**Background**

Small offices and branch sites often run a fanless desktop network switch beside a 19-inch rack. It has no mounting holes, so it ends up loose on a shelf, and its console port is at the rear, out of reach. We need a 1U rack mount kit that holds such a switch and its mains adapter, with room for a second set later.

**Goals**

- All front ports, lamps and the reset hole stay usable. Each switch's rear RJ45 console port can be used from the front.
- The unused place looks closed, with no gap over 1 mm. It withstands a 100 N push and can be closed again if the second switch is removed.
- Nothing but cables and rack screws stands more than 1 mm ahead of the panel.
- A 30 N plug push moves no switch port by 1 mm or more.
- One installer fits a switch within 10 minutes with hand tools. The unit may come out of the rack for this.

**Constraints**

- Rack: EIA-310, 1U, front posts only. Panel 482.6 x 43.65 mm, M6 screws on 465.1 x 31.75 mm, 450 mm between posts.
- Depth up to 250 mm, kit mass up to 2 kg.
- Carries 3 kg. The rear may not sag into the 0.8 mm gap above the next unit.
- Switch: 180 x 30 mm (each ±0.5), 120 mm deep (±2), 0.6 kg, 6 W. Ports and lamps lie within the middle 167 mm, 4.9 to 22 mm above its base. Side vents start 13.5 mm up, 55 to 107 mm behind its face, and must stay open. Seen from the front, the console port is 70 mm right of the middle and the power socket 70 mm left. Its feet come loose in the box.
- Adapter: 50 x 75 x 28 mm, 0.1 kg. Its mains plug is pushed and pulled with 50 N.
- Indoors, no fan. White.
- 2,000 a year, middle-priced.
- The maker is a sheet-metal shop with many related models. Dedicated tooling pays only for a part needed several thousand times a year.

## Design

**What the loads ask for**

Two switches with adapters weigh 1.4 kg, and the brief asks for 3 kg. Spread over a tray 217 mm deep, that is 29.4 N x 108 mm = 3.2 N·m, carried by the front posts alone. The limit is stiffness, because only 0.8 mm separates this unit from the next.

The other loads are local: 30 N at a port, 50 N at the adapter, 100 N on the closed bay.

**Two bays with the console ports between them**

Two 30 mm cases can't be stacked in 1U, so they lie side by side. Each bay is 181.2 mm wide. With 445.2 mm across the side walls, 79.8 mm is left in the middle for the console ports.

A plain shelf with an open front would be simpler, but the pull of unplugging would then need a separate stop. I put the switch behind a full panel with a 170 x 21 mm window. The case overlaps the window by 5 mm at each side and 4.5 mm above and below, so the panel itself takes the pull. The window clears the lowest lamps by 0.4 mm.

The adapter lies lengthwise behind the switch. This sets the depth at 217 mm.

**A folded tray, closed at its front corners**

The tray is one piece of 1.5 mm DC01 steel: panel, top flange, floor, side walls and a 9 mm rear lip. In 2.0 mm the sheet parts alone would weigh about 2.04 kg, over the limit. In 1.0 mm the flat panel would twist 1.5³ = 3.4 times as far, and the sag estimate already uses over half the gap.

The walls are the beams, 20 mm high. If they ended free behind the panel, the load could reach the ears only by twisting a thin panel full of windows. So each wall rises to a nose that is TIG welded to the panel over 14 mm. The weld's middle is 31 mm above the floor's, so the two welds share 3.2 N·m / 31 mm = 103 N.

The bead goes outside the wall, because the switch is only 0.6 mm from the inside. That makes 448.2 mm over the welds.

Beside the switch's vents the wall drops to 15 mm, level with the lowest vent edge. Openings of 120 x 42 mm in the floor and the open top let air rise.

**Holding a case whose depth varies**

A fixed rear tab would have to admit a 122 mm case and would leave a 118 mm one 4 mm of travel. Instead, a slotted retainer is pushed up against the case and clamped on an M4 stud. Its 6 mm of travel takes cases from 117 to 123 mm.

The worst push is at the port farthest from the retainer. The case pivots on its outer front corner, so the retainer sees 30 x 164 / 74 = 66 N. A nut at 2 N·m, less about 0.5 N·m for its locking insert, clamps with about 1.5 / (0.2 x 0.004) = 1,900 N, which holds some 380 N by friction. Acting 14.6 mm up, the 66 N bends the slotted foot to 66 x 14.6 / (25.5 x 1.5² / 6) = 101 MPa. DC01 yields at 140 MPa or more.

A second, identical retainer stands at the inner side near the front. Both press 3 mm foam pads on the lid, squeezed by 1 mm. The side wall and an upright guide tab set the case sideways. The case lies on the floor without its feet.

**Bringing the console port forward**

A bought RJ45 keystone coupler is the cheap way through a panel. Its catches lie 8 mm behind its face, so snapped straight into the panel it would stand about 8 mm proud. A bracket behind the panel holds two couplers with their faces flush, 19 mm apart.

Patch cables run back to the switches: 0.25 m for the left bay and 0.5 m for the right. The right-hand console port lies 200.5 mm from the middle. Its cable lies along the rear lip while that bay is empty, and passes over the second adapter later.

**Closing the spare bay**

A knock-out in the panel would cost nothing extra, but it can't be put back. I use a separate blanking plate: an angle on the floor whose upright stands against the back of the panel. It overlaps the window by 3 mm at the sides and top, and by 1.7 mm at the bottom, where its bend begins.

Its face lies 1.5 mm behind the panel's. An upright hemmed forward into the window would be flush, but the hem's round edge would open the seam at the top to 2.75 mm, and only 1 mm is allowed.

Two M3 x 4 screws hold it from above in tapped holes. Studs there would stand under the second switch. Washer, foot and floor add up to 1 + 1.5 + 1.5 = 4 mm, so the screws end flush with the underside.

**Seating the adapter**

The adapter lies between a stop tab and the rear lip, with 0.75 mm of play at each end. Two cable ties hold it to a third tab. Their lower runs lie in the floor opening, 0.5 mm above the underside.

The adapter overlaps only 8.5 mm of the stop tab's 16 mm width. If that strip alone takes the 50 N, at the tab's top, it sees 50 x 7.25 / (8.5 x 1.5² / 6) = 114 MPa.

**Making it at 2,000 a year**

Tray, blanking plate and bracket are laser cut and folded on a press brake, which needs no dedicated tools. This asks for one thickness, reliefs at the ends of bends, and openings in front of the tabs that admit the die. The wall ends 0.65 mm under the top flange, so it can be overbent. The tray's stud and screw holes are drilled in a jig.

Each kit needs four retainers, so 8,000 a year, which pays for a progressive die. All four sheet parts are powder coated white. Couplers, patch cables, ties, pads, studs, washers, nuts and screws are bought.

**Order of assembly**

1. Fold the tray, weld its corners, press in the six studs flush with the underside, and coat it.
2. Snap the couplers into the bracket, lower it over its studs, slide the noses into the panel and tighten the nuts.
3. Lower the blanking plate behind the top flange, push it forward against the panel and screw it down.
4. Lower the switch behind the top flange and slide it forward to the panel. There is 10 mm free behind it before the stud.
5. Fit the retainers and tighten their nuts with a 7 mm socket.
6. Plug in the power lead and patch cables, and tie down the adapter.
7. Bolt the tray into the rack.

**Check against the brief**

- **Rack fit:** met. The panel and slots follow the standard, and the tray is about 448.4 mm wide over coated welds. That leaves 0.8 mm a side, so the beads must stay small.
- **Depth and mass:** met, at 217 mm of 250 and about 1.6 kg of 2.
- **Load and sag:** to be tested. I estimate 0.5 mm at the rear edge with 3 kg. The kit's own 1.6 kg could bring that to 0.5 x 4.6 / 3 = 0.77 mm, so the welding jig must set the rear edge that much higher. The weak spot is the root of the lower bend relief, at an estimated 166 MPa. That is over DC01's 140 MPa minimum, so the notch may yield locally, and the tray needs a stronger steel such as HC340LA. A 50 N press on the middle of the lip bends the tray over three times as hard, so the fitting instructions must forbid leaning there.
- **Switch sizes:** met for the whole range given: 181.2 mm of width for 180.5, 117 to 123 mm of depth for 118 to 122, and pads squeezed by 0.5 to 1.5 mm. One real switch should be measured before release.
- **Port movement under 1 mm:** to be tested.
- **Front access and console ports:** met. The window shows 4.5 to 25.5 mm above the case's base, and the middle 167 mm even with the case 0.85 mm off centre. Both console ports have a coupler in the panel.
- **Nothing 1 mm proud:** met. The couplers stand out 0.45 mm with all play taken up, and the blanking plate lies behind the panel.
- **Closed bay:** gaps met at the window, as the plate overlaps it all round. The bend reliefs at the bay's lower and upper outer corners are 1.2 mm wide, about 1.0 mm once coated, so they must be cut narrower. With its fold 1° out, the upright would stand 28.5 x tan 1° = 0.5 mm off the panel at its top. It can be refitted. The 100 N push is to be tested.
- **Adapter at 50 N:** to be tested; the stress above leaves some margin.
- **Vents open:** met. Of 54 holes, 51 are clear; three on the inner side face a retainer 2.6 mm away. With all play taken up, the 1.5 mm guide tab still stands between case and retainer. From the tab's top to the lid, that leaves 23.5 x 1.5 = 35 mm² open along the retainer's edge, more than the 21 mm² of the three 3 mm holes.
- **Ten minutes to fit:** to be tested.
- **Middle price:** not costed; this must be done before release.

design.py (build123d, millimetres) builds the pieces and their assembly, and ends with product, the parts list, where each made piece names the folder of its shop programs. Its other words: bodies: what moves as one, the first standing still; joins: how the copies of a body hold; flexible: thin and springy; cables: drawn only; order: each copy with the way it comes from, and how far; stands: false if it is held, hung or bolted down; mounted: what a wall, door or bench holds; in_place: wound, tied or threaded where it sits; carries: the load of its use; yearly: how many are made in a year; spec: the ratings, loads, sizes and flows of such a product; tools: tool points with their payload.

FILE: design.py
"""1U rack tray for one or two small desktop switches, with their console ports brought to the front."""
from build123d import *

# Sheet of all folded pieces
T, BEND_R = 1.5, 1.3
BEND = T + BEND_R  # from the outside corner to where a bend ends
CORNER_R, SMALL_R = 1.5, 0.5

# Front panel: EIA-310, rack 19 1U
PANEL_W, PANEL_H = 482.6, 43.65
RACK_PITCH, RACK_SLOT = (465.1, 31.75), (10, 7)
RELIEF_W, RELIEF_H = 1.2, 3.5
BAY_X, WINDOW_Z, WINDOW = 130.5, 16.5, (170, 21)
COUPLER_X, COUPLER_Z = 9.5, 13.5  # middle and lower edge of a coupler's face
NOSE_HOLE, NOSE_PLAY = (15.2, 16.8), 0.4

# The switch is the user's and isn't sold with the kit; places are from the middle of its face's lower edge
SWITCH_W, SWITCH_D, SWITCH_H = 180, 120, 30  # it lies on the floor, without stick-on feet
SWITCH_BACK = T + SWITCH_D
GANG_X, GANG_Z, GANG, GANG_HOLE = (-39.8, 21.8), 14.2, (58, 13, 21), (59.4, 14)
PORT_PITCH, PORT_Z, SHIELD_T = 14, 14.6, 0.3
CAGE_X, CAGE_Z, CAGE, CAGE_HOLE = 68.3, 12.3, (29, 9.8, 48.8), (30, 10.6)
SFP, SFP_PITCH = (14, 8.95, 38.4), 14.3  # SFP cage, as deep as its connector
LAMP, LAMP_Z, STATUS_LAMPS = (2.4, 1), 5.4, [(-73.8, 15.6), (-73.8, 10.7)]
RESET, RESET_D, RECESS = (-80.7, 9.2), 2, 8
CONSOLE_X, POWER_X, REAR_PORT_Z = 70, -70, 16
VENT_D, VENT_PITCH, VENT_COUNT, VENT_Z = 3, (6, 5), (9, 3), 20

# The user's mains adapter and its lead; cable ties
ADAPTER, ADAPTER_R, LEAD_D, LEAD_Z = (50, 75, 28), 4, 3, 15.5
BARREL, DC_GRIP = (5.5, 9.5), (9, 22)
INLET_D, INLET_PITCH, INLET_PIN, INLET_L = 9.2, 8.6, 2.36, 16  # IEC 60320 C8
TIE_W, TIE_T, TIE_HEAD = 2.5, 1, (4.5, 4.5, 3.5)

# Side walls; each rises to a nose that is TIG welded to the back of the panel, held square in a jig
BAY_PLAY, WALL_H = 0.6, 20
WALL_X = BAY_X + SWITCH_W / 2 + BAY_PLAY + T  # outside face
FLOOR_X = WALL_X - BEND
FLANGE_D, FLANGE_X = 8, 221
WALL_TOP, GUSSET_Y = 41.5, 42  # it ends under the top flange, and so is free to overbend
WALL_FRONT, WALL_BEND_Y = 4.5, 10  # the wall clears the ear in the flat, and its punch clears the top flange
NOSE_Z, WELD_Z, WELD_L, WELD_GAP, WELD_LEG = 25, 32, 14, 0.5, 1.5
DIP_Y, DIP_H = (50, 115), 15  # the wall is low beside the switch's vents

# Floor, with a guide tab beside each switch; a lip stiffens its rear edge
DEPTH, TAB_H, TAB_GAP = 217, 8, 4
LIP_H, CORD_X = 9, (55, 160)  # the lip stays below the mains plug; cords are tied to its eyes
WALL_END = DEPTH - BEND - RELIEF_W  # where the wall's bend ends, short of the lip's
TAB_ROOM = 14  # the opening in front of a tab admits the brake's die
GUIDE_X, GUIDE_Y, GUIDE_L = BAY_X - SWITCH_W / 2 - BAY_PLAY, 64, 88
OPENING, OPENING_Y = (120, 42), 171
AIR_SLOT, AIR_SLOT_AT = (20, 7), (163, 21)
HOLE_D, HOLES = 4, [(26.5, 175), (33.5, 175), (203, 205)]  # the last one hangs the tray in the oven

# Adapter seat behind each switch: across the opening, between a stop tab and the lip, tied to a tab at its side
ADAPTER_PLAY, STOP_L = 0.75, 16
ADAPTER_Y = DEPTH - T - ADAPTER_PLAY - ADAPTER[1] / 2
STOP_Y = ADAPTER_Y - ADAPTER[1] / 2 - ADAPTER_PLAY - T
TIE_TAB_X, TIE_TAB_L, TIE_TAB_H, TIE_PITCH = 81, 34, 20, 18
EYE = (5, 5, 5.5)  # wide, deep, high: cut through a bend, so that no tie passes beneath the floor

# Self-clinching studs M4 x 10, flush below the floor; washers (ISO 7089) and lock nuts (ISO 10511) go on from above
M4, STUD_L, WASHER = 4, 10, (9, 4.3, 0.8)
NUT_AF, NUT_HEX, NUT_H, NUT_COLLAR = 7, 3.2, 5, 6.6
SLOT_W, SLOT_Y, SLOT_TRAVEL, FOOT = 4.5, 12, 6, 22  # the slotted feet of blank, bracket and retainers

# Blanking plate: an angle whose upright stands against the back of the panel and overlaps the spare bay's window
BLANK_OVERLAP, BLANK_SCREW_X, BLANK_SLOT_W = 3, 60, 3.4  # the overlap at the sides and top
BLANK_Y = T  # front of the angle
# Pan head screws M3 x 4 (ISO 7045) on thick washers (DIN 7349) end flush with the floor's underside
M3, SCREW_L, SCREW_HEAD, RECESS_CROSS, THICK_WASHER = 3, 4, (5.6, 2.4), (3, 0.7, 1.4), (9, 3.2, 1)

# Coupler, a keystone jack: face 14.5 x 16, in a keystone hole 14.9 x 19.4
KEYSTONE, KEYSTONE_HOLE, KEYSTONE_PLAY = (14.5, 16), (14.9, 19.4), 0.1
CATCH_Y, SHOULDER_Y, LUG_H, BARB_H, CATCH_RAMP = 8.1, 10, 1.5, 0.8, 2.5
COUPLER_L, COUPLER_W, LATCH_W, LATCH_T, LATCH_Y = 32, 16.5, 10.5, 1.2, (2.5, 20)
MOUTH_Z, FIELD, FIELD_Z = 7.4, (10.5, 3.2, 0.2), 13.3  # the socket, and the sunk label field above it

# Keystone bracket: it holds the couplers with their faces flush with the panel
BRACKET_W, BRACKET_H, BRACKET_STUD_X = 64, 36, 25
BRACKET_Y = (CATCH_Y + SHOULDER_Y - T) / 2

# Retainer: a Z whose toe presses a foam pad on the switch's lid. One stands beside each switch near the front;
# the other is pushed up against its back, and so holds it to the panel without play
RETAINER_W, RETAINER_TOE = 30, 18
SIDE_RETAINER, REAR_RETAINER = (GUIDE_X - T - 0.5, 48), (160, SWITCH_BACK)
PAD, PAD_Y, PAD_SQUEEZE = (28, 15, 3), -9.5, 1
TOE_Z = SWITCH_H + PAD[2] - PAD_SQUEEZE

# RJ45 jack and plug (IEC 60603-7)
JACK, JACK_SLOTS, JACK_CATCH, JACK_NOSE = (11.9, 6.8, 8.8), [(6.3, 1.4), (4.06, 2.8)], 2.4, 11
PLUG, PLUG_LATCH, PLUG_TAIL, PLUG_SHOULDER, PLUG_IN = (11.68, 6.6, 21), 6.1, 3.25, 5.89, 8.5
LATCH_LINE, LATCH_LEAF = [(0, 0.3), (PLUG_SHOULDER, -1.5), (15, -2.5)], 0.7  # root, shoulder and tail
BOOT, BOOT_L, PATCH_D = (13, 9, 3), 12, 5
PLUG_L = PLUG[2] + BOOT_L
SPARE_Y, RUN_Y, RUN_Z, PATCH_R = 67, 210, T + PATCH_D / 2, 25  # the spare bay's plug, and its cable along the lip

SIDES = (-1, 1)
ON_EDGE = (Align.CENTER, Align.MIN)
ON_FLOOR = (Align.CENTER, Align.CENTER, Align.MIN)
HANGING = (Align.CENTER, Align.CENTER, Align.MAX)
STANDING = (Align.CENTER, Align.MIN, Align.MIN)
PORT_X = [x + (i - 1.5) * PORT_PITCH for x in GANG_X for i in range(4)] + [CAGE_X + s * SFP_PITCH / 2 for s in SIDES]
LAMP_AT = STATUS_LAMPS + [(x, LAMP_Z) for x in PORT_X]


def pair(x, y):
    return [(-x, y), (x, y)]


RETAINER_SEATS = [Location((s * x, y, T), (0, 0, s * turn)) for s in SIDES
                  for (x, y), turn in ((SIDE_RETAINER, 90), (REAR_RETAINER, 0))]
BLANK_AT = [(BAY_X + x, BLANK_Y + y) for x, y in pair(BLANK_SCREW_X, SLOT_Y)]
STUD_AT = (pair(BRACKET_STUD_X, BRACKET_Y + SLOT_Y + SLOT_TRAVEL / 2)
           + [tuple((seat * Pos(0, SLOT_Y)).position)[:2] for seat in RETAINER_SEATS])


def folded(*corners):
    """Section of sheet with square bends, from the corners of its middle line."""
    radius = BEND_R + T / 2
    at, *ahead = map(Vector, corners)
    with BuildSketch() as section:
        with BuildLine():
            for corner, onward in zip(ahead, ahead[1:]):
                run = Line(at, corner - (corner - at).normalized() * radius)
                at = corner + (onward - corner).normalized() * radius
                TangentArc(run @ 1, at, tangent=run % 1)
            Line(at, ahead[-1])
        trace(line_width=T)
    return section.sketch


def make_tab(length, height, foot=TAB_GAP + T, eyes=()):
    """A tab bent up from the floor; its face at y = 0 looks toward -y, and eyes for cable ties lie at the given x."""
    with BuildPart() as tab:
        with BuildSketch(Plane.YZ):
            add(folded((foot, T / 2), (T / 2, T / 2), (T / 2, height)))
        extrude(amount=length / 2, both=True)
        fillet(tab.edges().filter_by(Axis.Y).group_by(Axis.Z)[-1], CORNER_R)
        for x in eyes:
            with Locations((x, 0)):
                Box(*EYE, align=STANDING, mode=Mode.SUBTRACT)
    return tab.part


def make_tray():
    mid, top, lip_foot = T / 2, PANEL_H - T / 2, 2 * TAB_GAP
    tabs = [(Location((BAY_X, STOP_Y)), STOP_L), (Location((GUIDE_X, GUIDE_Y), 90), GUIDE_L)]
    with BuildPart() as tray:
        # The right half: floor and bottom bend, top flange, and the panel between them
        with BuildSketch(Plane.YZ):
            add(folded((DEPTH - lip_foot, mid), (mid, mid), (mid, 2 * BEND)))
        extrude(amount=FLOOR_X)
        with BuildSketch(Plane.YZ):
            add(folded((mid, PANEL_H - 2 * BEND), (mid, top), (FLANGE_D, top)))
        extrude(amount=FLANGE_X)
        with BuildSketch(Plane.XZ) as panel:
            Rectangle(PANEL_W / 2, PANEL_H, align=Align.MIN)
            for x, z in (FLOOR_X, 0), (FLANGE_X, PANEL_H):
                with Locations((0, z)):
                    Rectangle(2 * (x + RELIEF_W), 2 * BEND, mode=Mode.SUBTRACT)
                with Locations((x + RELIEF_W / 2, z)):
                    SlotOverall(2 * RELIEF_H, RELIEF_W, rotation=90, mode=Mode.SUBTRACT)
            fillet(panel.vertices().group_by(Axis.X)[-1], CORNER_R)
            with Locations((0, PANEL_H / 2)), GridLocations(*RACK_PITCH, 2, 2):
                SlotOverall(*RACK_SLOT, mode=Mode.SUBTRACT)
            with Locations((BAY_X, WINDOW_Z)):
                RectangleRounded(*WINDOW, SMALL_R, mode=Mode.SUBTRACT)
            with Locations((COUPLER_X, COUPLER_Z - NOSE_PLAY)):
                RectangleRounded(*NOSE_HOLE, SMALL_R, align=ON_EDGE, mode=Mode.SUBTRACT)
        extrude(amount=-T)

        # Side wall
        with BuildSketch(Plane.XZ.offset(-WALL_END)):
            add(folded((FLOOR_X - T, mid), (WALL_X - mid, mid), (WALL_X - mid, 2 * BEND)))
        extrude(amount=WALL_END - WALL_BEND_Y)
        with BuildSketch(Plane.YZ.offset(WALL_X - T)) as wall:
            slope, nose = WALL_H - DIP_H, T + WELD_GAP
            Polygon((WALL_FRONT, RELIEF_H), (WALL_BEND_Y, RELIEF_H), (WALL_BEND_Y, BEND),
                    (WALL_END, BEND), (WALL_END, RELIEF_H), (DEPTH, RELIEF_H), (DEPTH, WALL_H),
                    (DIP_Y[1], WALL_H), (DIP_Y[1] - slope, DIP_H), (DIP_Y[0] + slope, DIP_H), (DIP_Y[0], WALL_H),
                    (GUSSET_Y, WALL_H), (WALL_BEND_Y, WALL_TOP), (nose, WALL_TOP), (nose, NOSE_Z), (WALL_FRONT, NOSE_Z - T),
                    align=None)
            fillet(wall.vertices().filter_by_position(Axis.Y, DIP_H, WALL_H), CORNER_R)
        extrude(amount=T)

        # Floor: openings and holes; stop tab, guide tab and tie tab
        with BuildSketch():
            with Locations((BAY_X, OPENING_Y)):
                RectangleRounded(*OPENING, CORNER_R)
            with Locations(AIR_SLOT_AT):
                SlotOverall(*AIR_SLOT)
            with Locations(*HOLES):
                Circle(HOLE_D / 2)
            for place, length in tabs:
                with Locations(place * Pos(0, -TAB_ROOM)):
                    RectangleRounded(length + 2 * TAB_GAP, TAB_ROOM + TAB_GAP + T, CORNER_R, align=ON_EDGE)
        extrude(amount=T, mode=Mode.SUBTRACT)
        for place, length in tabs:
            add(place * make_tab(length, TAB_H))
        tie_foot = TIE_TAB_X - (BAY_X - OPENING[0] / 2)
        add(Location((TIE_TAB_X, OPENING_Y), 90) * make_tab(TIE_TAB_L, TIE_TAB_H, tie_foot, [s * TIE_PITCH / 2 for s in SIDES]))
        mirror(about=Plane.YZ)

        # Rear lip, stud holes, and the tapped holes that leave the spare bay flat once its blank is off
        add(Location((0, DEPTH), 180) * make_tab(2 * FLOOR_X, LIP_H, lip_foot, [s * x for s in SIDES for x in CORD_X]))
        with Locations(*STUD_AT):
            Hole(M4 / 2, T)
        with Locations(*BLANK_AT):
            Hole(M3 / 2, T)
    return tray.part


def make_corner_weld():
    """The filler as laid: a fillet outside the wall's nose, its root filling the gap to the panel."""
    with BuildPart() as weld:
        with BuildSketch():
            Polygon((-T, 0), (WELD_LEG, 0), (0, WELD_GAP + WELD_LEG), (0, WELD_GAP), (-T, WELD_GAP), align=None)
        extrude(amount=WELD_L / 2, both=True)
    return weld.part


def make_blanking_plate():
    height = WINDOW_Z + WINDOW[1] / 2 + BLANK_OVERLAP - T
    with BuildPart() as blank:
        add(make_tab(WINDOW[0] + 2 * BLANK_OVERLAP, height, FOOT))
        fillet(blank.edges().filter_by(Axis.Z).group_by(Axis.Y)[-1], CORNER_R)
        with BuildSketch(), Locations(*pair(BLANK_SCREW_X, SLOT_Y)):
            SlotCenterToCenter(SLOT_TRAVEL, BLANK_SLOT_W, rotation=90)
        extrude(amount=T, mode=Mode.SUBTRACT)
    return blank.part


def make_keystone_bracket():
    with BuildPart() as bracket:
        add(make_tab(BRACKET_W, BRACKET_H, FOOT))
        fillet(bracket.edges().filter_by(Axis.Z).group_by(Axis.Y)[-1], CORNER_R)
        with BuildSketch(), Locations(*pair(BRACKET_STUD_X, SLOT_Y)):
            SlotCenterToCenter(SLOT_TRAVEL, SLOT_W, rotation=90)
        extrude(amount=T, mode=Mode.SUBTRACT)
        with BuildSketch(Plane.XZ), Locations(*pair(COUPLER_X, COUPLER_Z - T - KEYSTONE_PLAY)):
            Rectangle(*KEYSTONE_HOLE, align=ON_EDGE)
        extrude(amount=-T, mode=Mode.SUBTRACT)
    return bracket.part


def make_retainer():
    mid, toe = T / 2, TOE_Z + T / 2
    with BuildPart() as retainer:
        with BuildSketch(Plane.YZ):
            add(folded((FOOT, mid), (mid, mid), (mid, toe), (-RETAINER_TOE, toe)))
        extrude(amount=RETAINER_W / 2, both=True)
        ends = retainer.edges().filter_by(Axis.Z).group_by(Axis.Y)
        fillet(ends[0] + ends[-1], CORNER_R)
        with BuildSketch(), Locations((0, SLOT_Y)):
            SlotCenterToCenter(SLOT_TRAVEL, SLOT_W, rotation=90)
        extrude(amount=T, mode=Mode.SUBTRACT)
    return retainer.part


def rj45_socket():
    """The hollow of an RJ45 jack: the middle of its mouth at the origin, latch down, running to +y."""
    w, h, depth = JACK
    with BuildPart() as socket:
        Box(w, depth, h, align=(Align.CENTER, Align.MIN, Align.CENTER))
        hanging = (Align.CENTER, Align.MIN, Align.MAX)
        with Locations((0, 0, -h / 2)):
            for slot_w, slot_h in JACK_SLOTS:
                Box(slot_w, JACK_CATCH, slot_h, align=hanging)
        with Locations((0, JACK_CATCH, 0)):
            Box(JACK_SLOTS[0][0], JACK_NOSE - JACK_CATCH, h / 2 + JACK_SLOTS[1][1], align=hanging)
    return socket.part


def make_coupler():
    """Bought as a unit; inside, eight contacts join its two sockets pin to pin."""
    w, h = KEYSTONE
    top = KEYSTONE_HOLE[1] - 2 * KEYSTONE_PLAY
    with BuildPart() as coupler:
        Box(w, SHOULDER_Y, h, align=STANDING)
        with Locations((0, SHOULDER_Y, -T)):
            Box(COUPLER_W, COUPLER_L - SHOULDER_Y, h + T, align=STANDING)
        with BuildSketch(Plane.YZ):  # fixed lug below, latch arm with its barb above
            Polygon((CATCH_Y - CATCH_RAMP, 0), (CATCH_Y, -LUG_H), (CATCH_Y, 0), align=None)
            Polygon((LATCH_Y[0], top), (LATCH_Y[0], top - LATCH_T), (LATCH_Y[1], top - LATCH_T), (LATCH_Y[1], h),
                    (LATCH_Y[1] + 2 * LATCH_T, h), (LATCH_Y[1] + LATCH_T, top), (CATCH_Y, top), (CATCH_Y, top + BARB_H),
                    (CATCH_Y - CATCH_RAMP, top), align=None)
        extrude(amount=LATCH_W / 2, both=True)
        with Locations((0, 0, MOUTH_Z), Location((0, COUPLER_L, MOUTH_Z), (0, 0, 180))):
            add(rj45_socket(), mode=Mode.SUBTRACT)
        with BuildSketch(Plane.XZ), Locations((0, FIELD_Z)):
            Rectangle(*FIELD[:2])
        extrude(amount=-FIELD[2], mode=Mode.SUBTRACT)
    return coupler.part


def make_patch_plug():
    """RJ45 plug with its boot; the middle of its front at the origin, the cable toward +y."""
    w, h, length = PLUG
    with BuildPart() as plug:
        Box(w, length, h, align=(Align.CENTER, Align.MIN, Align.CENTER))
        for (y0, z0), (y1, z1), width in zip(LATCH_LINE, LATCH_LINE[1:], (PLUG_LATCH, PLUG_TAIL)):
            with BuildSketch(Plane.YZ), Locations((0, -h / 2)):
                Polygon((y0, z0), (y0, z0 - LATCH_LEAF), (y1, z1 - LATCH_LEAF), (y1, z1), align=None)
            extrude(amount=width / 2, both=True)
        with BuildSketch(Plane.XZ.offset(-length)):
            RectangleRounded(*BOOT)
        extrude(amount=-BOOT_L)
    return plug.part


def make_switch():
    """The case as a solid block, with the openings of its ports and vents"""
    with BuildPart() as switch:
        Box(SWITCH_W, SWITCH_D, SWITCH_H, align=STANDING)
        fillet(switch.edges(), CORNER_R)
        with BuildSketch(Plane.XZ), Locations(*[(x, PORT_Z) for x in GANG_X]):
            Rectangle(*GANG_HOLE)
        extrude(amount=-GANG[2], mode=Mode.SUBTRACT)
        with BuildSketch(Plane.XZ), Locations((CAGE_X, CAGE_Z)):
            Rectangle(*CAGE_HOLE)
        extrude(amount=-CAGE[2], mode=Mode.SUBTRACT)
        with BuildSketch(Plane.XZ):
            with Locations(*LAMP_AT):
                Rectangle(*LAMP)
            with Locations(RESET):
                Circle(RESET_D / 2)
        extrude(amount=-RECESS, mode=Mode.SUBTRACT)
        with BuildSketch(*[Plane.YZ.offset(s * SWITCH_W / 2) for s in SIDES]):
            with Locations((sum(DIP_Y) / 2 - T, VENT_Z)), GridLocations(*VENT_PITCH, *VENT_COUNT):
                Circle(VENT_D / 2)
        extrude(amount=RECESS, both=True, mode=Mode.SUBTRACT)
        with Locations(Location((CONSOLE_X, SWITCH_D, REAR_PORT_Z), (0, 0, 180))):
            add(rj45_socket(), mode=Mode.SUBTRACT)
        with BuildSketch(Plane.XZ.offset(-SWITCH_D)), Locations((POWER_X, REAR_PORT_Z)):
            Circle(BARREL[0] / 2)
        extrude(amount=BARREL[1], mode=Mode.SUBTRACT)
    return switch.part


def make_switch_jacks(front=SHIELD_T, back=GANG[2]):
    with BuildPart() as jacks:
        with BuildSketch(Plane.XZ.offset(-front)):
            Rectangle(*GANG[:2])
        extrude(amount=front - back)
        with Locations((0, 0, PORT_Z - GANG_Z)), GridLocations(PORT_PITCH, 0, 4, 1):
            add(rj45_socket(), mode=Mode.SUBTRACT)
    return jacks.part


def make_jack_shield():
    return make_switch_jacks(0, SHIELD_T)


def make_light_pipe():
    with BuildPart() as pipe:
        with BuildSketch(Plane.XZ):
            Rectangle(*LAMP)
        extrude(amount=-RECESS)
    return pipe.part


def make_switch_cages():
    with BuildPart() as cages:
        with BuildSketch(Plane.XZ):
            Rectangle(*CAGE[:2])
        extrude(amount=-CAGE[2])
        with BuildSketch(Plane.XZ), GridLocations(SFP_PITCH, 0, 2, 1):
            Rectangle(*SFP[:2])
        extrude(amount=-SFP[2], mode=Mode.SUBTRACT)
    return cages.part


def make_adapter():
    w, length, h = ADAPTER
    with BuildPart() as adapter:
        with BuildSketch(Plane.XZ):
            RectangleRounded(w, h, ADAPTER_R, align=ON_EDGE)
        extrude(amount=length / 2, both=True)
        fillet([edge for end in adapter.faces().filter_by(Axis.Y) for edge in end.edges()], CORNER_R)
        with BuildSketch(Plane.XZ.offset(-length / 2)), Locations((0, h / 2)), GridLocations(INLET_PITCH, 0, 2, 1):
            Circle(INLET_D / 2)
            Circle(INLET_PIN / 2, mode=Mode.SUBTRACT)
        extrude(amount=INLET_L, mode=Mode.SUBTRACT)
    return adapter.part


def make_power_plug():
    with BuildPart() as plug:
        with BuildSketch(Plane.XZ):
            Circle(BARREL[0] / 2)
        extrude(amount=BARREL[1])
        with BuildSketch(Plane.XZ):
            Circle(DC_GRIP[0] / 2)
        extrude(amount=-DC_GRIP[1])
    return plug.part


def make_cable_tie():
    """As drawn tight round the adapter and the tie tab, its tail cut off."""
    with BuildPart() as tie:
        with BuildSketch(Plane.XZ) as loop:
            RectangleRounded(ADAPTER[0] + T, ADAPTER[2], ADAPTER_R, align=ON_EDGE)
            held = loop.face()
            offset(amount=TIE_T)
            add(held, mode=Mode.SUBTRACT)
        extrude(amount=TIE_W / 2, both=True)
        with Locations((0, 0, ADAPTER[2])):
            Box(*TIE_HEAD, align=ON_FLOOR)
    return tie.part


def make_pad():
    """At its free thickness."""
    with BuildPart() as pad:
        Box(*PAD, align=HANGING)
    return pad.part


def make_stud():
    with BuildPart() as stud:
        Cylinder(M4 / 2, STUD_L, align=ON_FLOOR)
    return stud.part

def make_screw():
    d, h = SCREW_HEAD
    with BuildPart() as screw:
        Cylinder(d / 2, h, align=ON_FLOOR)
        fillet(screw.edges().sort_by(Axis.Z)[-1], h / 2)
        Cylinder(M3 / 2, SCREW_L, align=HANGING)
        with Locations((0, 0, h)), PolarLocations(0, 2, angular_range=180):
            Box(*RECESS_CROSS, align=HANGING, mode=Mode.SUBTRACT)
    return screw.part


def make_washer(sizes=WASHER):
    d, bore, thickness = sizes
    with BuildPart() as washer:
        Cylinder(d / 2, thickness, align=ON_FLOOR)
        Hole(bore / 2)
    return washer.part


def make_thick_washer():
    return make_washer(THICK_WASHER)


def make_nut():
    with BuildPart() as nut:
        with BuildSketch():
            RegularPolygon(NUT_AF / 2, 6, major_radius=False)
        extrude(amount=NUT_HEX)
        Cylinder(NUT_COLLAR / 2, NUT_H, align=ON_FLOOR)
        Hole(M4 / 2)
    return nut.part


ADAPTER_X = -TIE_TAB_X - ADAPTER[0] / 2
COUPLER_PLUGS = [(s * COUPLER_X, COUPLER_L - PLUG_IN, COUPLER_Z + MOUTH_Z) for s in SIDES]
CONSOLE_PLUG = (CONSOLE_X - BAY_X, SWITCH_BACK - PLUG_IN, T + REAR_PORT_Z)
SPARE_PLUG = (CONSOLE_X + BAY_X, SPARE_Y, T + BOOT[0] / 2)  # it lies on its side until a second switch comes
POWER_PLUG = (POWER_X - BAY_X, SWITCH_BACK, T + REAR_PORT_Z)

if __name__ == "__main__":
    coupler, retainer, pad, plug = make_coupler(), make_retainer(), make_pad(), make_patch_plug()
    jacks, shield, pipe = make_switch_jacks(), make_jack_shield(), make_light_pipe()
    stud, washer, nut, tie = make_stud(), make_washer(), make_nut(), make_cable_tie()
    assembly = Compound(children=[
        Location((0, 0, 0)) * make_tray(),  # Tray-1
        *[Location((s * WALL_X, T, WELD_Z), (0, 90 - 90 * s, 0)) * make_corner_weld() for s in SIDES],  # Corner weld
        Location((BAY_X, BLANK_Y, T)) * make_blanking_plate(),  # Blanking plate-1
        *[Location((x, y, 2 * T)) * make_thick_washer() for x, y in BLANK_AT],  # Thick washer
        *[Location((x, y, 2 * T + THICK_WASHER[2])) * make_screw() for x, y in BLANK_AT],  # Screw
        Location((0, BRACKET_Y, T)) * make_keystone_bracket(),  # Keystone bracket-1
        *[Location((s * COUPLER_X, 0, COUPLER_Z)) * coupler for s in SIDES],  # Coupler
        *[seat * retainer for seat in RETAINER_SEATS],  # Retainer
        *[seat * Location((0, PAD_Y, TOE_Z)) * pad for seat in RETAINER_SEATS],  # Pad
        *[Location((x, y, 0)) * stud for x, y in STUD_AT],  # Stud
        *[Location((x, y, 2 * T)) * washer for x, y in STUD_AT],  # Washer
        *[Location((x, y, 2 * T + WASHER[2])) * nut for x, y in STUD_AT],  # Nut
        *[Location(at) * plug for at in (*COUPLER_PLUGS, CONSOLE_PLUG)],  # Patch plug
        Location(SPARE_PLUG, (0, 90, 0)) * plug,  # Patch plug-4
        *[Location((ADAPTER_X + T / 2, OPENING_Y + s * TIE_PITCH / 2, T)) * tie for s in SIDES],  # Cable tie
        Location((-BAY_X, T, T)) * make_switch(),  # Switch-1
        *[Location((x - BAY_X, T, T + GANG_Z)) * jacks for x in GANG_X],  # Switch jacks
        *[Location((x - BAY_X, T, T + GANG_Z)) * shield for x in GANG_X],  # Jack shield
        *[Location((x - BAY_X, T, T + z)) * pipe for x, z in LAMP_AT],  # Light pipe
        Location((CAGE_X - BAY_X, T, T + CAGE_Z)) * make_switch_cages(),  # Switch cages-1
        Location((ADAPTER_X, ADAPTER_Y, T)) * make_adapter(),  # Adapter-1
        Location(POWER_PLUG) * make_power_plug(),  # Power plug-1
    ])


def behind(at, length):
    return [at[0], at[1] + length, at[2]]


def copies(name, *numbers):
    return [f"{name}-{i}" for i in numbers]


def loop(x, plug_end):
    """A cable that runs back at x and comes round into a plug."""
    radius, z = (plug_end[0] - x) / 2, plug_end[2]
    return [["frame", [x, LOOP_Y, z], BACK], ["frame", [x + radius, LOOP_Y + abs(radius), z], LEFT if radius < 0 else RIGHT],
            ["frame", plug_end, FRONT]]


WHITE = {"material": "steel DC01", "finish": "#f0f0f0 paint"}  # powder coat
SWITCH = {"bought": "desktop network switch, 8 x RJ45 and 2 x SFP, 12 V 6 W"}
# The adapter is double insulated and fused inside; its mains cord comes from the rack and is left out
ADAPTER_UNIT = {"bought": "mains adapter 12 V 1 A with its lead", "finish": "black plastic"}
UP, DOWN, BACK, FRONT, LEFT, RIGHT = [0, 0, 1], [0, 0, -1], [0, 1, 0], [0, -1, 0], [-1, 0, 0], [1, 0, 0]
SWITCH_PARTS = ["Switch-1", "Switch cages-1", *copies("Switch jacks", 1, 2), *copies("Jack shield", 1, 2),
                *copies("Light pipe", *range(1, len(LAMP_AT) + 1))]
STUDS, RETAINERS = copies("Stud", *range(1, len(STUD_AT) + 1)), range(1, len(RETAINER_SEATS) + 1)
LOOP_Y, LEAD_R = 155, 15  # where the cables turn back, and the bend of the adapter's lead
LEAD_START = [ADAPTER_X, ADAPTER_Y - ADAPTER[1] / 2, LEAD_Z]

product = {
    "name": "1U rack mount kit for a desktop switch",
    "yearly": 2000,
    "pieces": {
        "Tray": {"folder": "tray", **WHITE},
        "Blanking plate": {"folder": "blanking_plate", **WHITE},
        "Keystone bracket": {"folder": "keystone_bracket", **WHITE},
        "Retainer": {"folder": "retainer", **WHITE},
        "Corner weld": {"bought": "TIG filler rod ER70S-6, 1.6 mm", "material": "mild steel S235", "finish": WHITE["finish"]},
        "Coupler": {"bought": "keystone coupler Cat6, RJ45 to RJ45", "material": "ABS V0", "finish": "#d8141c plastic", "grams": 7},
        "Patch plug": {"bought": "RJ45 plug of a Cat6 patch cable", "material": "PC", "finish": "white plastic", "grams": 3},
        # Six more ties, for the second adapter and the cords, stay in the bag
        "Cable tie": {"bought": "cable tie 2.5 x 200", "material": "PA6", "finish": "black plastic", "flexible": True},
        "Pad": {"bought": "self-adhesive EPDM sponge pad 28 x 15 x 3", "material": "foam", "finish": "black rubber"},
        "Stud": {"bought": "STUD M4x10"},
        "Washer": {"bought": "ISO7089 M4", "finish": "zinc steel"},
        "Nut": {"bought": "ISO10511 M4", "finish": "zinc steel"},
        "Screw": {"bought": "ISO7045 M3x4", "finish": "zinc steel"},
        "Thick washer": {"bought": "thick washer DIN 7349 M3", "material": "mild steel S235", "finish": "zinc steel"},
        "Switch": {**SWITCH, "material": "steel DC01", "finish": "#ececec paint", "inside": "black plastic", "grams": 560},
        "Switch jacks": {**SWITCH, "material": "PBT-GF30", "finish": "black plastic", "grams": 12},
        "Jack shield": {**SWITCH, "material": "nickel silver", "finish": "nickel silver", "grams": 1},
        "Light pipe": {**SWITCH, "material": "PC", "finish": "dark grey plastic", "grams": 0.1},
        "Switch cages": {**SWITCH, "material": "nickel silver", "finish": "nickel silver", "inside": "black plastic", "grams": 10},
        "Adapter": {**ADAPTER_UNIT, "material": "ABS V0", "grams": 100},
        "Power plug": {**ADAPTER_UNIT, "material": "PVC", "grams": 5},
    },
    "bodies": {"frame": ["Tray-1"]},
    "joins": [
        *[[f"Corner weld-{i}", "Tray-1", "weld"] for i in (1, 2)],  # TIG, wall to panel, before coating
        *[[stud, "Tray-1", "press"] for stud in STUDS],  # into the bare sheet, before coating
        *[[f"Coupler-{i}", "Keystone bracket-1", "snap"] for i in (1, 2)],
        *[[f"Pad-{i}", f"Retainer-{i}", "glue"] for i in RETAINERS],  # by the pad's own adhesive
        *[[f"Patch plug-{i}", f"Coupler-{i}", "snap"] for i in (1, 2)], ["Patch plug-3", "Switch-1", "snap"],
        ["Power plug-1", "Switch-1", "press"],  # it is gripped by the socket's spring contact
        *[[f"Cable tie-{i}", held, "tie"] for i in (1, 2) for held in ("Adapter-1", "Tray-1")],  # locked by a pawl
    ],
    "cables": [
        # Patch cables: 0.25 m to the left bay, 0.5 m to the right, where the console port lies at the outer side
        {"d": PATCH_D, "finish": "white plastic", "through": [
            ["frame", behind(COUPLER_PLUGS[0], PLUG_L), BACK], *loop(-COUPLER_X, behind(CONSOLE_PLUG, PLUG_L))]},
        {"d": PATCH_D, "finish": "white plastic", "through": [
            ["frame", behind(COUPLER_PLUGS[1], PLUG_L), BACK], ["frame", [COUPLER_X, RUN_Y - PATCH_R, RUN_Z], BACK],
            ["frame", [COUPLER_X + PATCH_R, RUN_Y, RUN_Z], RIGHT], ["frame", [SPARE_PLUG[0] - PATCH_R, RUN_Y, RUN_Z], RIGHT],
            ["frame", [SPARE_PLUG[0], RUN_Y - PATCH_R, RUN_Z], FRONT], ["frame", behind(SPARE_PLUG, PLUG_L), FRONT]]},
        {"d": LEAD_D, "finish": "black rubber", "through": [
            ["frame", LEAD_START, FRONT], ["frame", [ADAPTER_X - LEAD_R, LEAD_START[1] - LEAD_R, LEAD_Z], LEFT],
            ["frame", [ADAPTER_X - 2 * LEAD_R, LEAD_START[1], LEAD_Z], BACK],
            *loop(ADAPTER_X - 2 * LEAD_R, behind(POWER_PLUG, DC_GRIP[1]))]},
    ],
    "order": [
        {"put": ["Tray-1"]},
        {"put": ["Corner weld-1"], "from": LEFT, "travel": 25}, {"put": ["Corner weld-2"], "from": RIGHT, "travel": 25},
        {"put": STUDS, "from": DOWN, "travel": 15},
        {"group": "console ports", "steps": [
            {"put": ["Keystone bracket-1"]},
            # each is tilted in, lug first, and swung square until its latch catches
            {"put": ["Coupler-1", "Coupler-2"], "from": BACK, "travel": 35}]},
        {"put": ["@console ports"], "path": [[0, SLOT_TRAVEL, 0], [0, 0, STUD_L], [0, 10, 0], [0, 0, 40]]},
        {"put": copies("Washer", 1, 2), "from": UP, "travel": 45},
        {"put": copies("Nut", 1, 2), "from": UP, "travel": 45},
        {"put": ["Blanking plate-1"], "path": [[0, 20, 0], [0, 0, 50]]},
        {"put": copies("Thick washer", 1, 2), "from": UP, "travel": 45},
        {"put": copies("Screw", 1, 2), "from": UP, "travel": 45},
        {"put": SWITCH_PARTS, "path": [[0, FLANGE_D, 0], [0, 0, 50]]},
        *[step for i in RETAINERS for step in (
            {"group": f"retainer {i}", "steps": [{"put": [f"Retainer-{i}"]}, {"put": [f"Pad-{i}"], "from": DOWN, "travel": 35}]},
            {"put": [f"@retainer {i}"], "from": UP, "travel": 50})],
        {"put": copies("Washer", *[2 + i for i in RETAINERS]), "from": UP, "travel": 45},
        {"put": copies("Nut", *[2 + i for i in RETAINERS]), "from": UP, "travel": 45},
        {"put": [*copies("Patch plug", 1, 2, 3), "Power plug-1"], "path": [[0, 25, 0], [0, 0, 40]]},
        {"put": ["Patch plug-4", "Adapter-1"], "from": UP, "travel": 50},
        {"put": copies("Cable tie", 1, 2), "in_place": "tied"},
    ],
    "stands": False,
    "mounted": ["Tray-1"],  # by its ears alone, with the rack's four screws
    "carries": [{"on": ["Tray-1"], "newtons": 30}],
    "spec": {
        "size": [PANEL_W, DEPTH, PANEL_H], "rated_kg": 3,
        "grams": 2300,  # the kit 1600, the switch 600, its adapter 100
        "mates": [["Tray-1", "rack 19 1U"], ["Keystone bracket-1", "keystone hole"], ["Coupler-1", "keystone jack"],
                  ["Coupler-1", "RJ45 jack"], ["Patch plug-3", "RJ45 plug"]],
        "swap": {"pull": FRONT, "grip": "Tray-1", "tools": True},  # the whole tray comes out; the switch is changed on the bench
        "loads": [{"on": "Switch-1", "newtons": 30, "way": BACK}, {"on": "Coupler-1", "newtons": 30, "way": BACK},
                  {"on": "Switch-1", "newtons": 30, "way": UP, "at": [-BAY_X, T, T + PORT_Z]},
                  {"on": "Adapter-1", "newtons": 50, "way": BACK}, {"on": "Adapter-1", "newtons": 50, "way": FRONT},
                  {"on": "Blanking plate-1", "newtons": 100, "way": BACK}],
    },
}
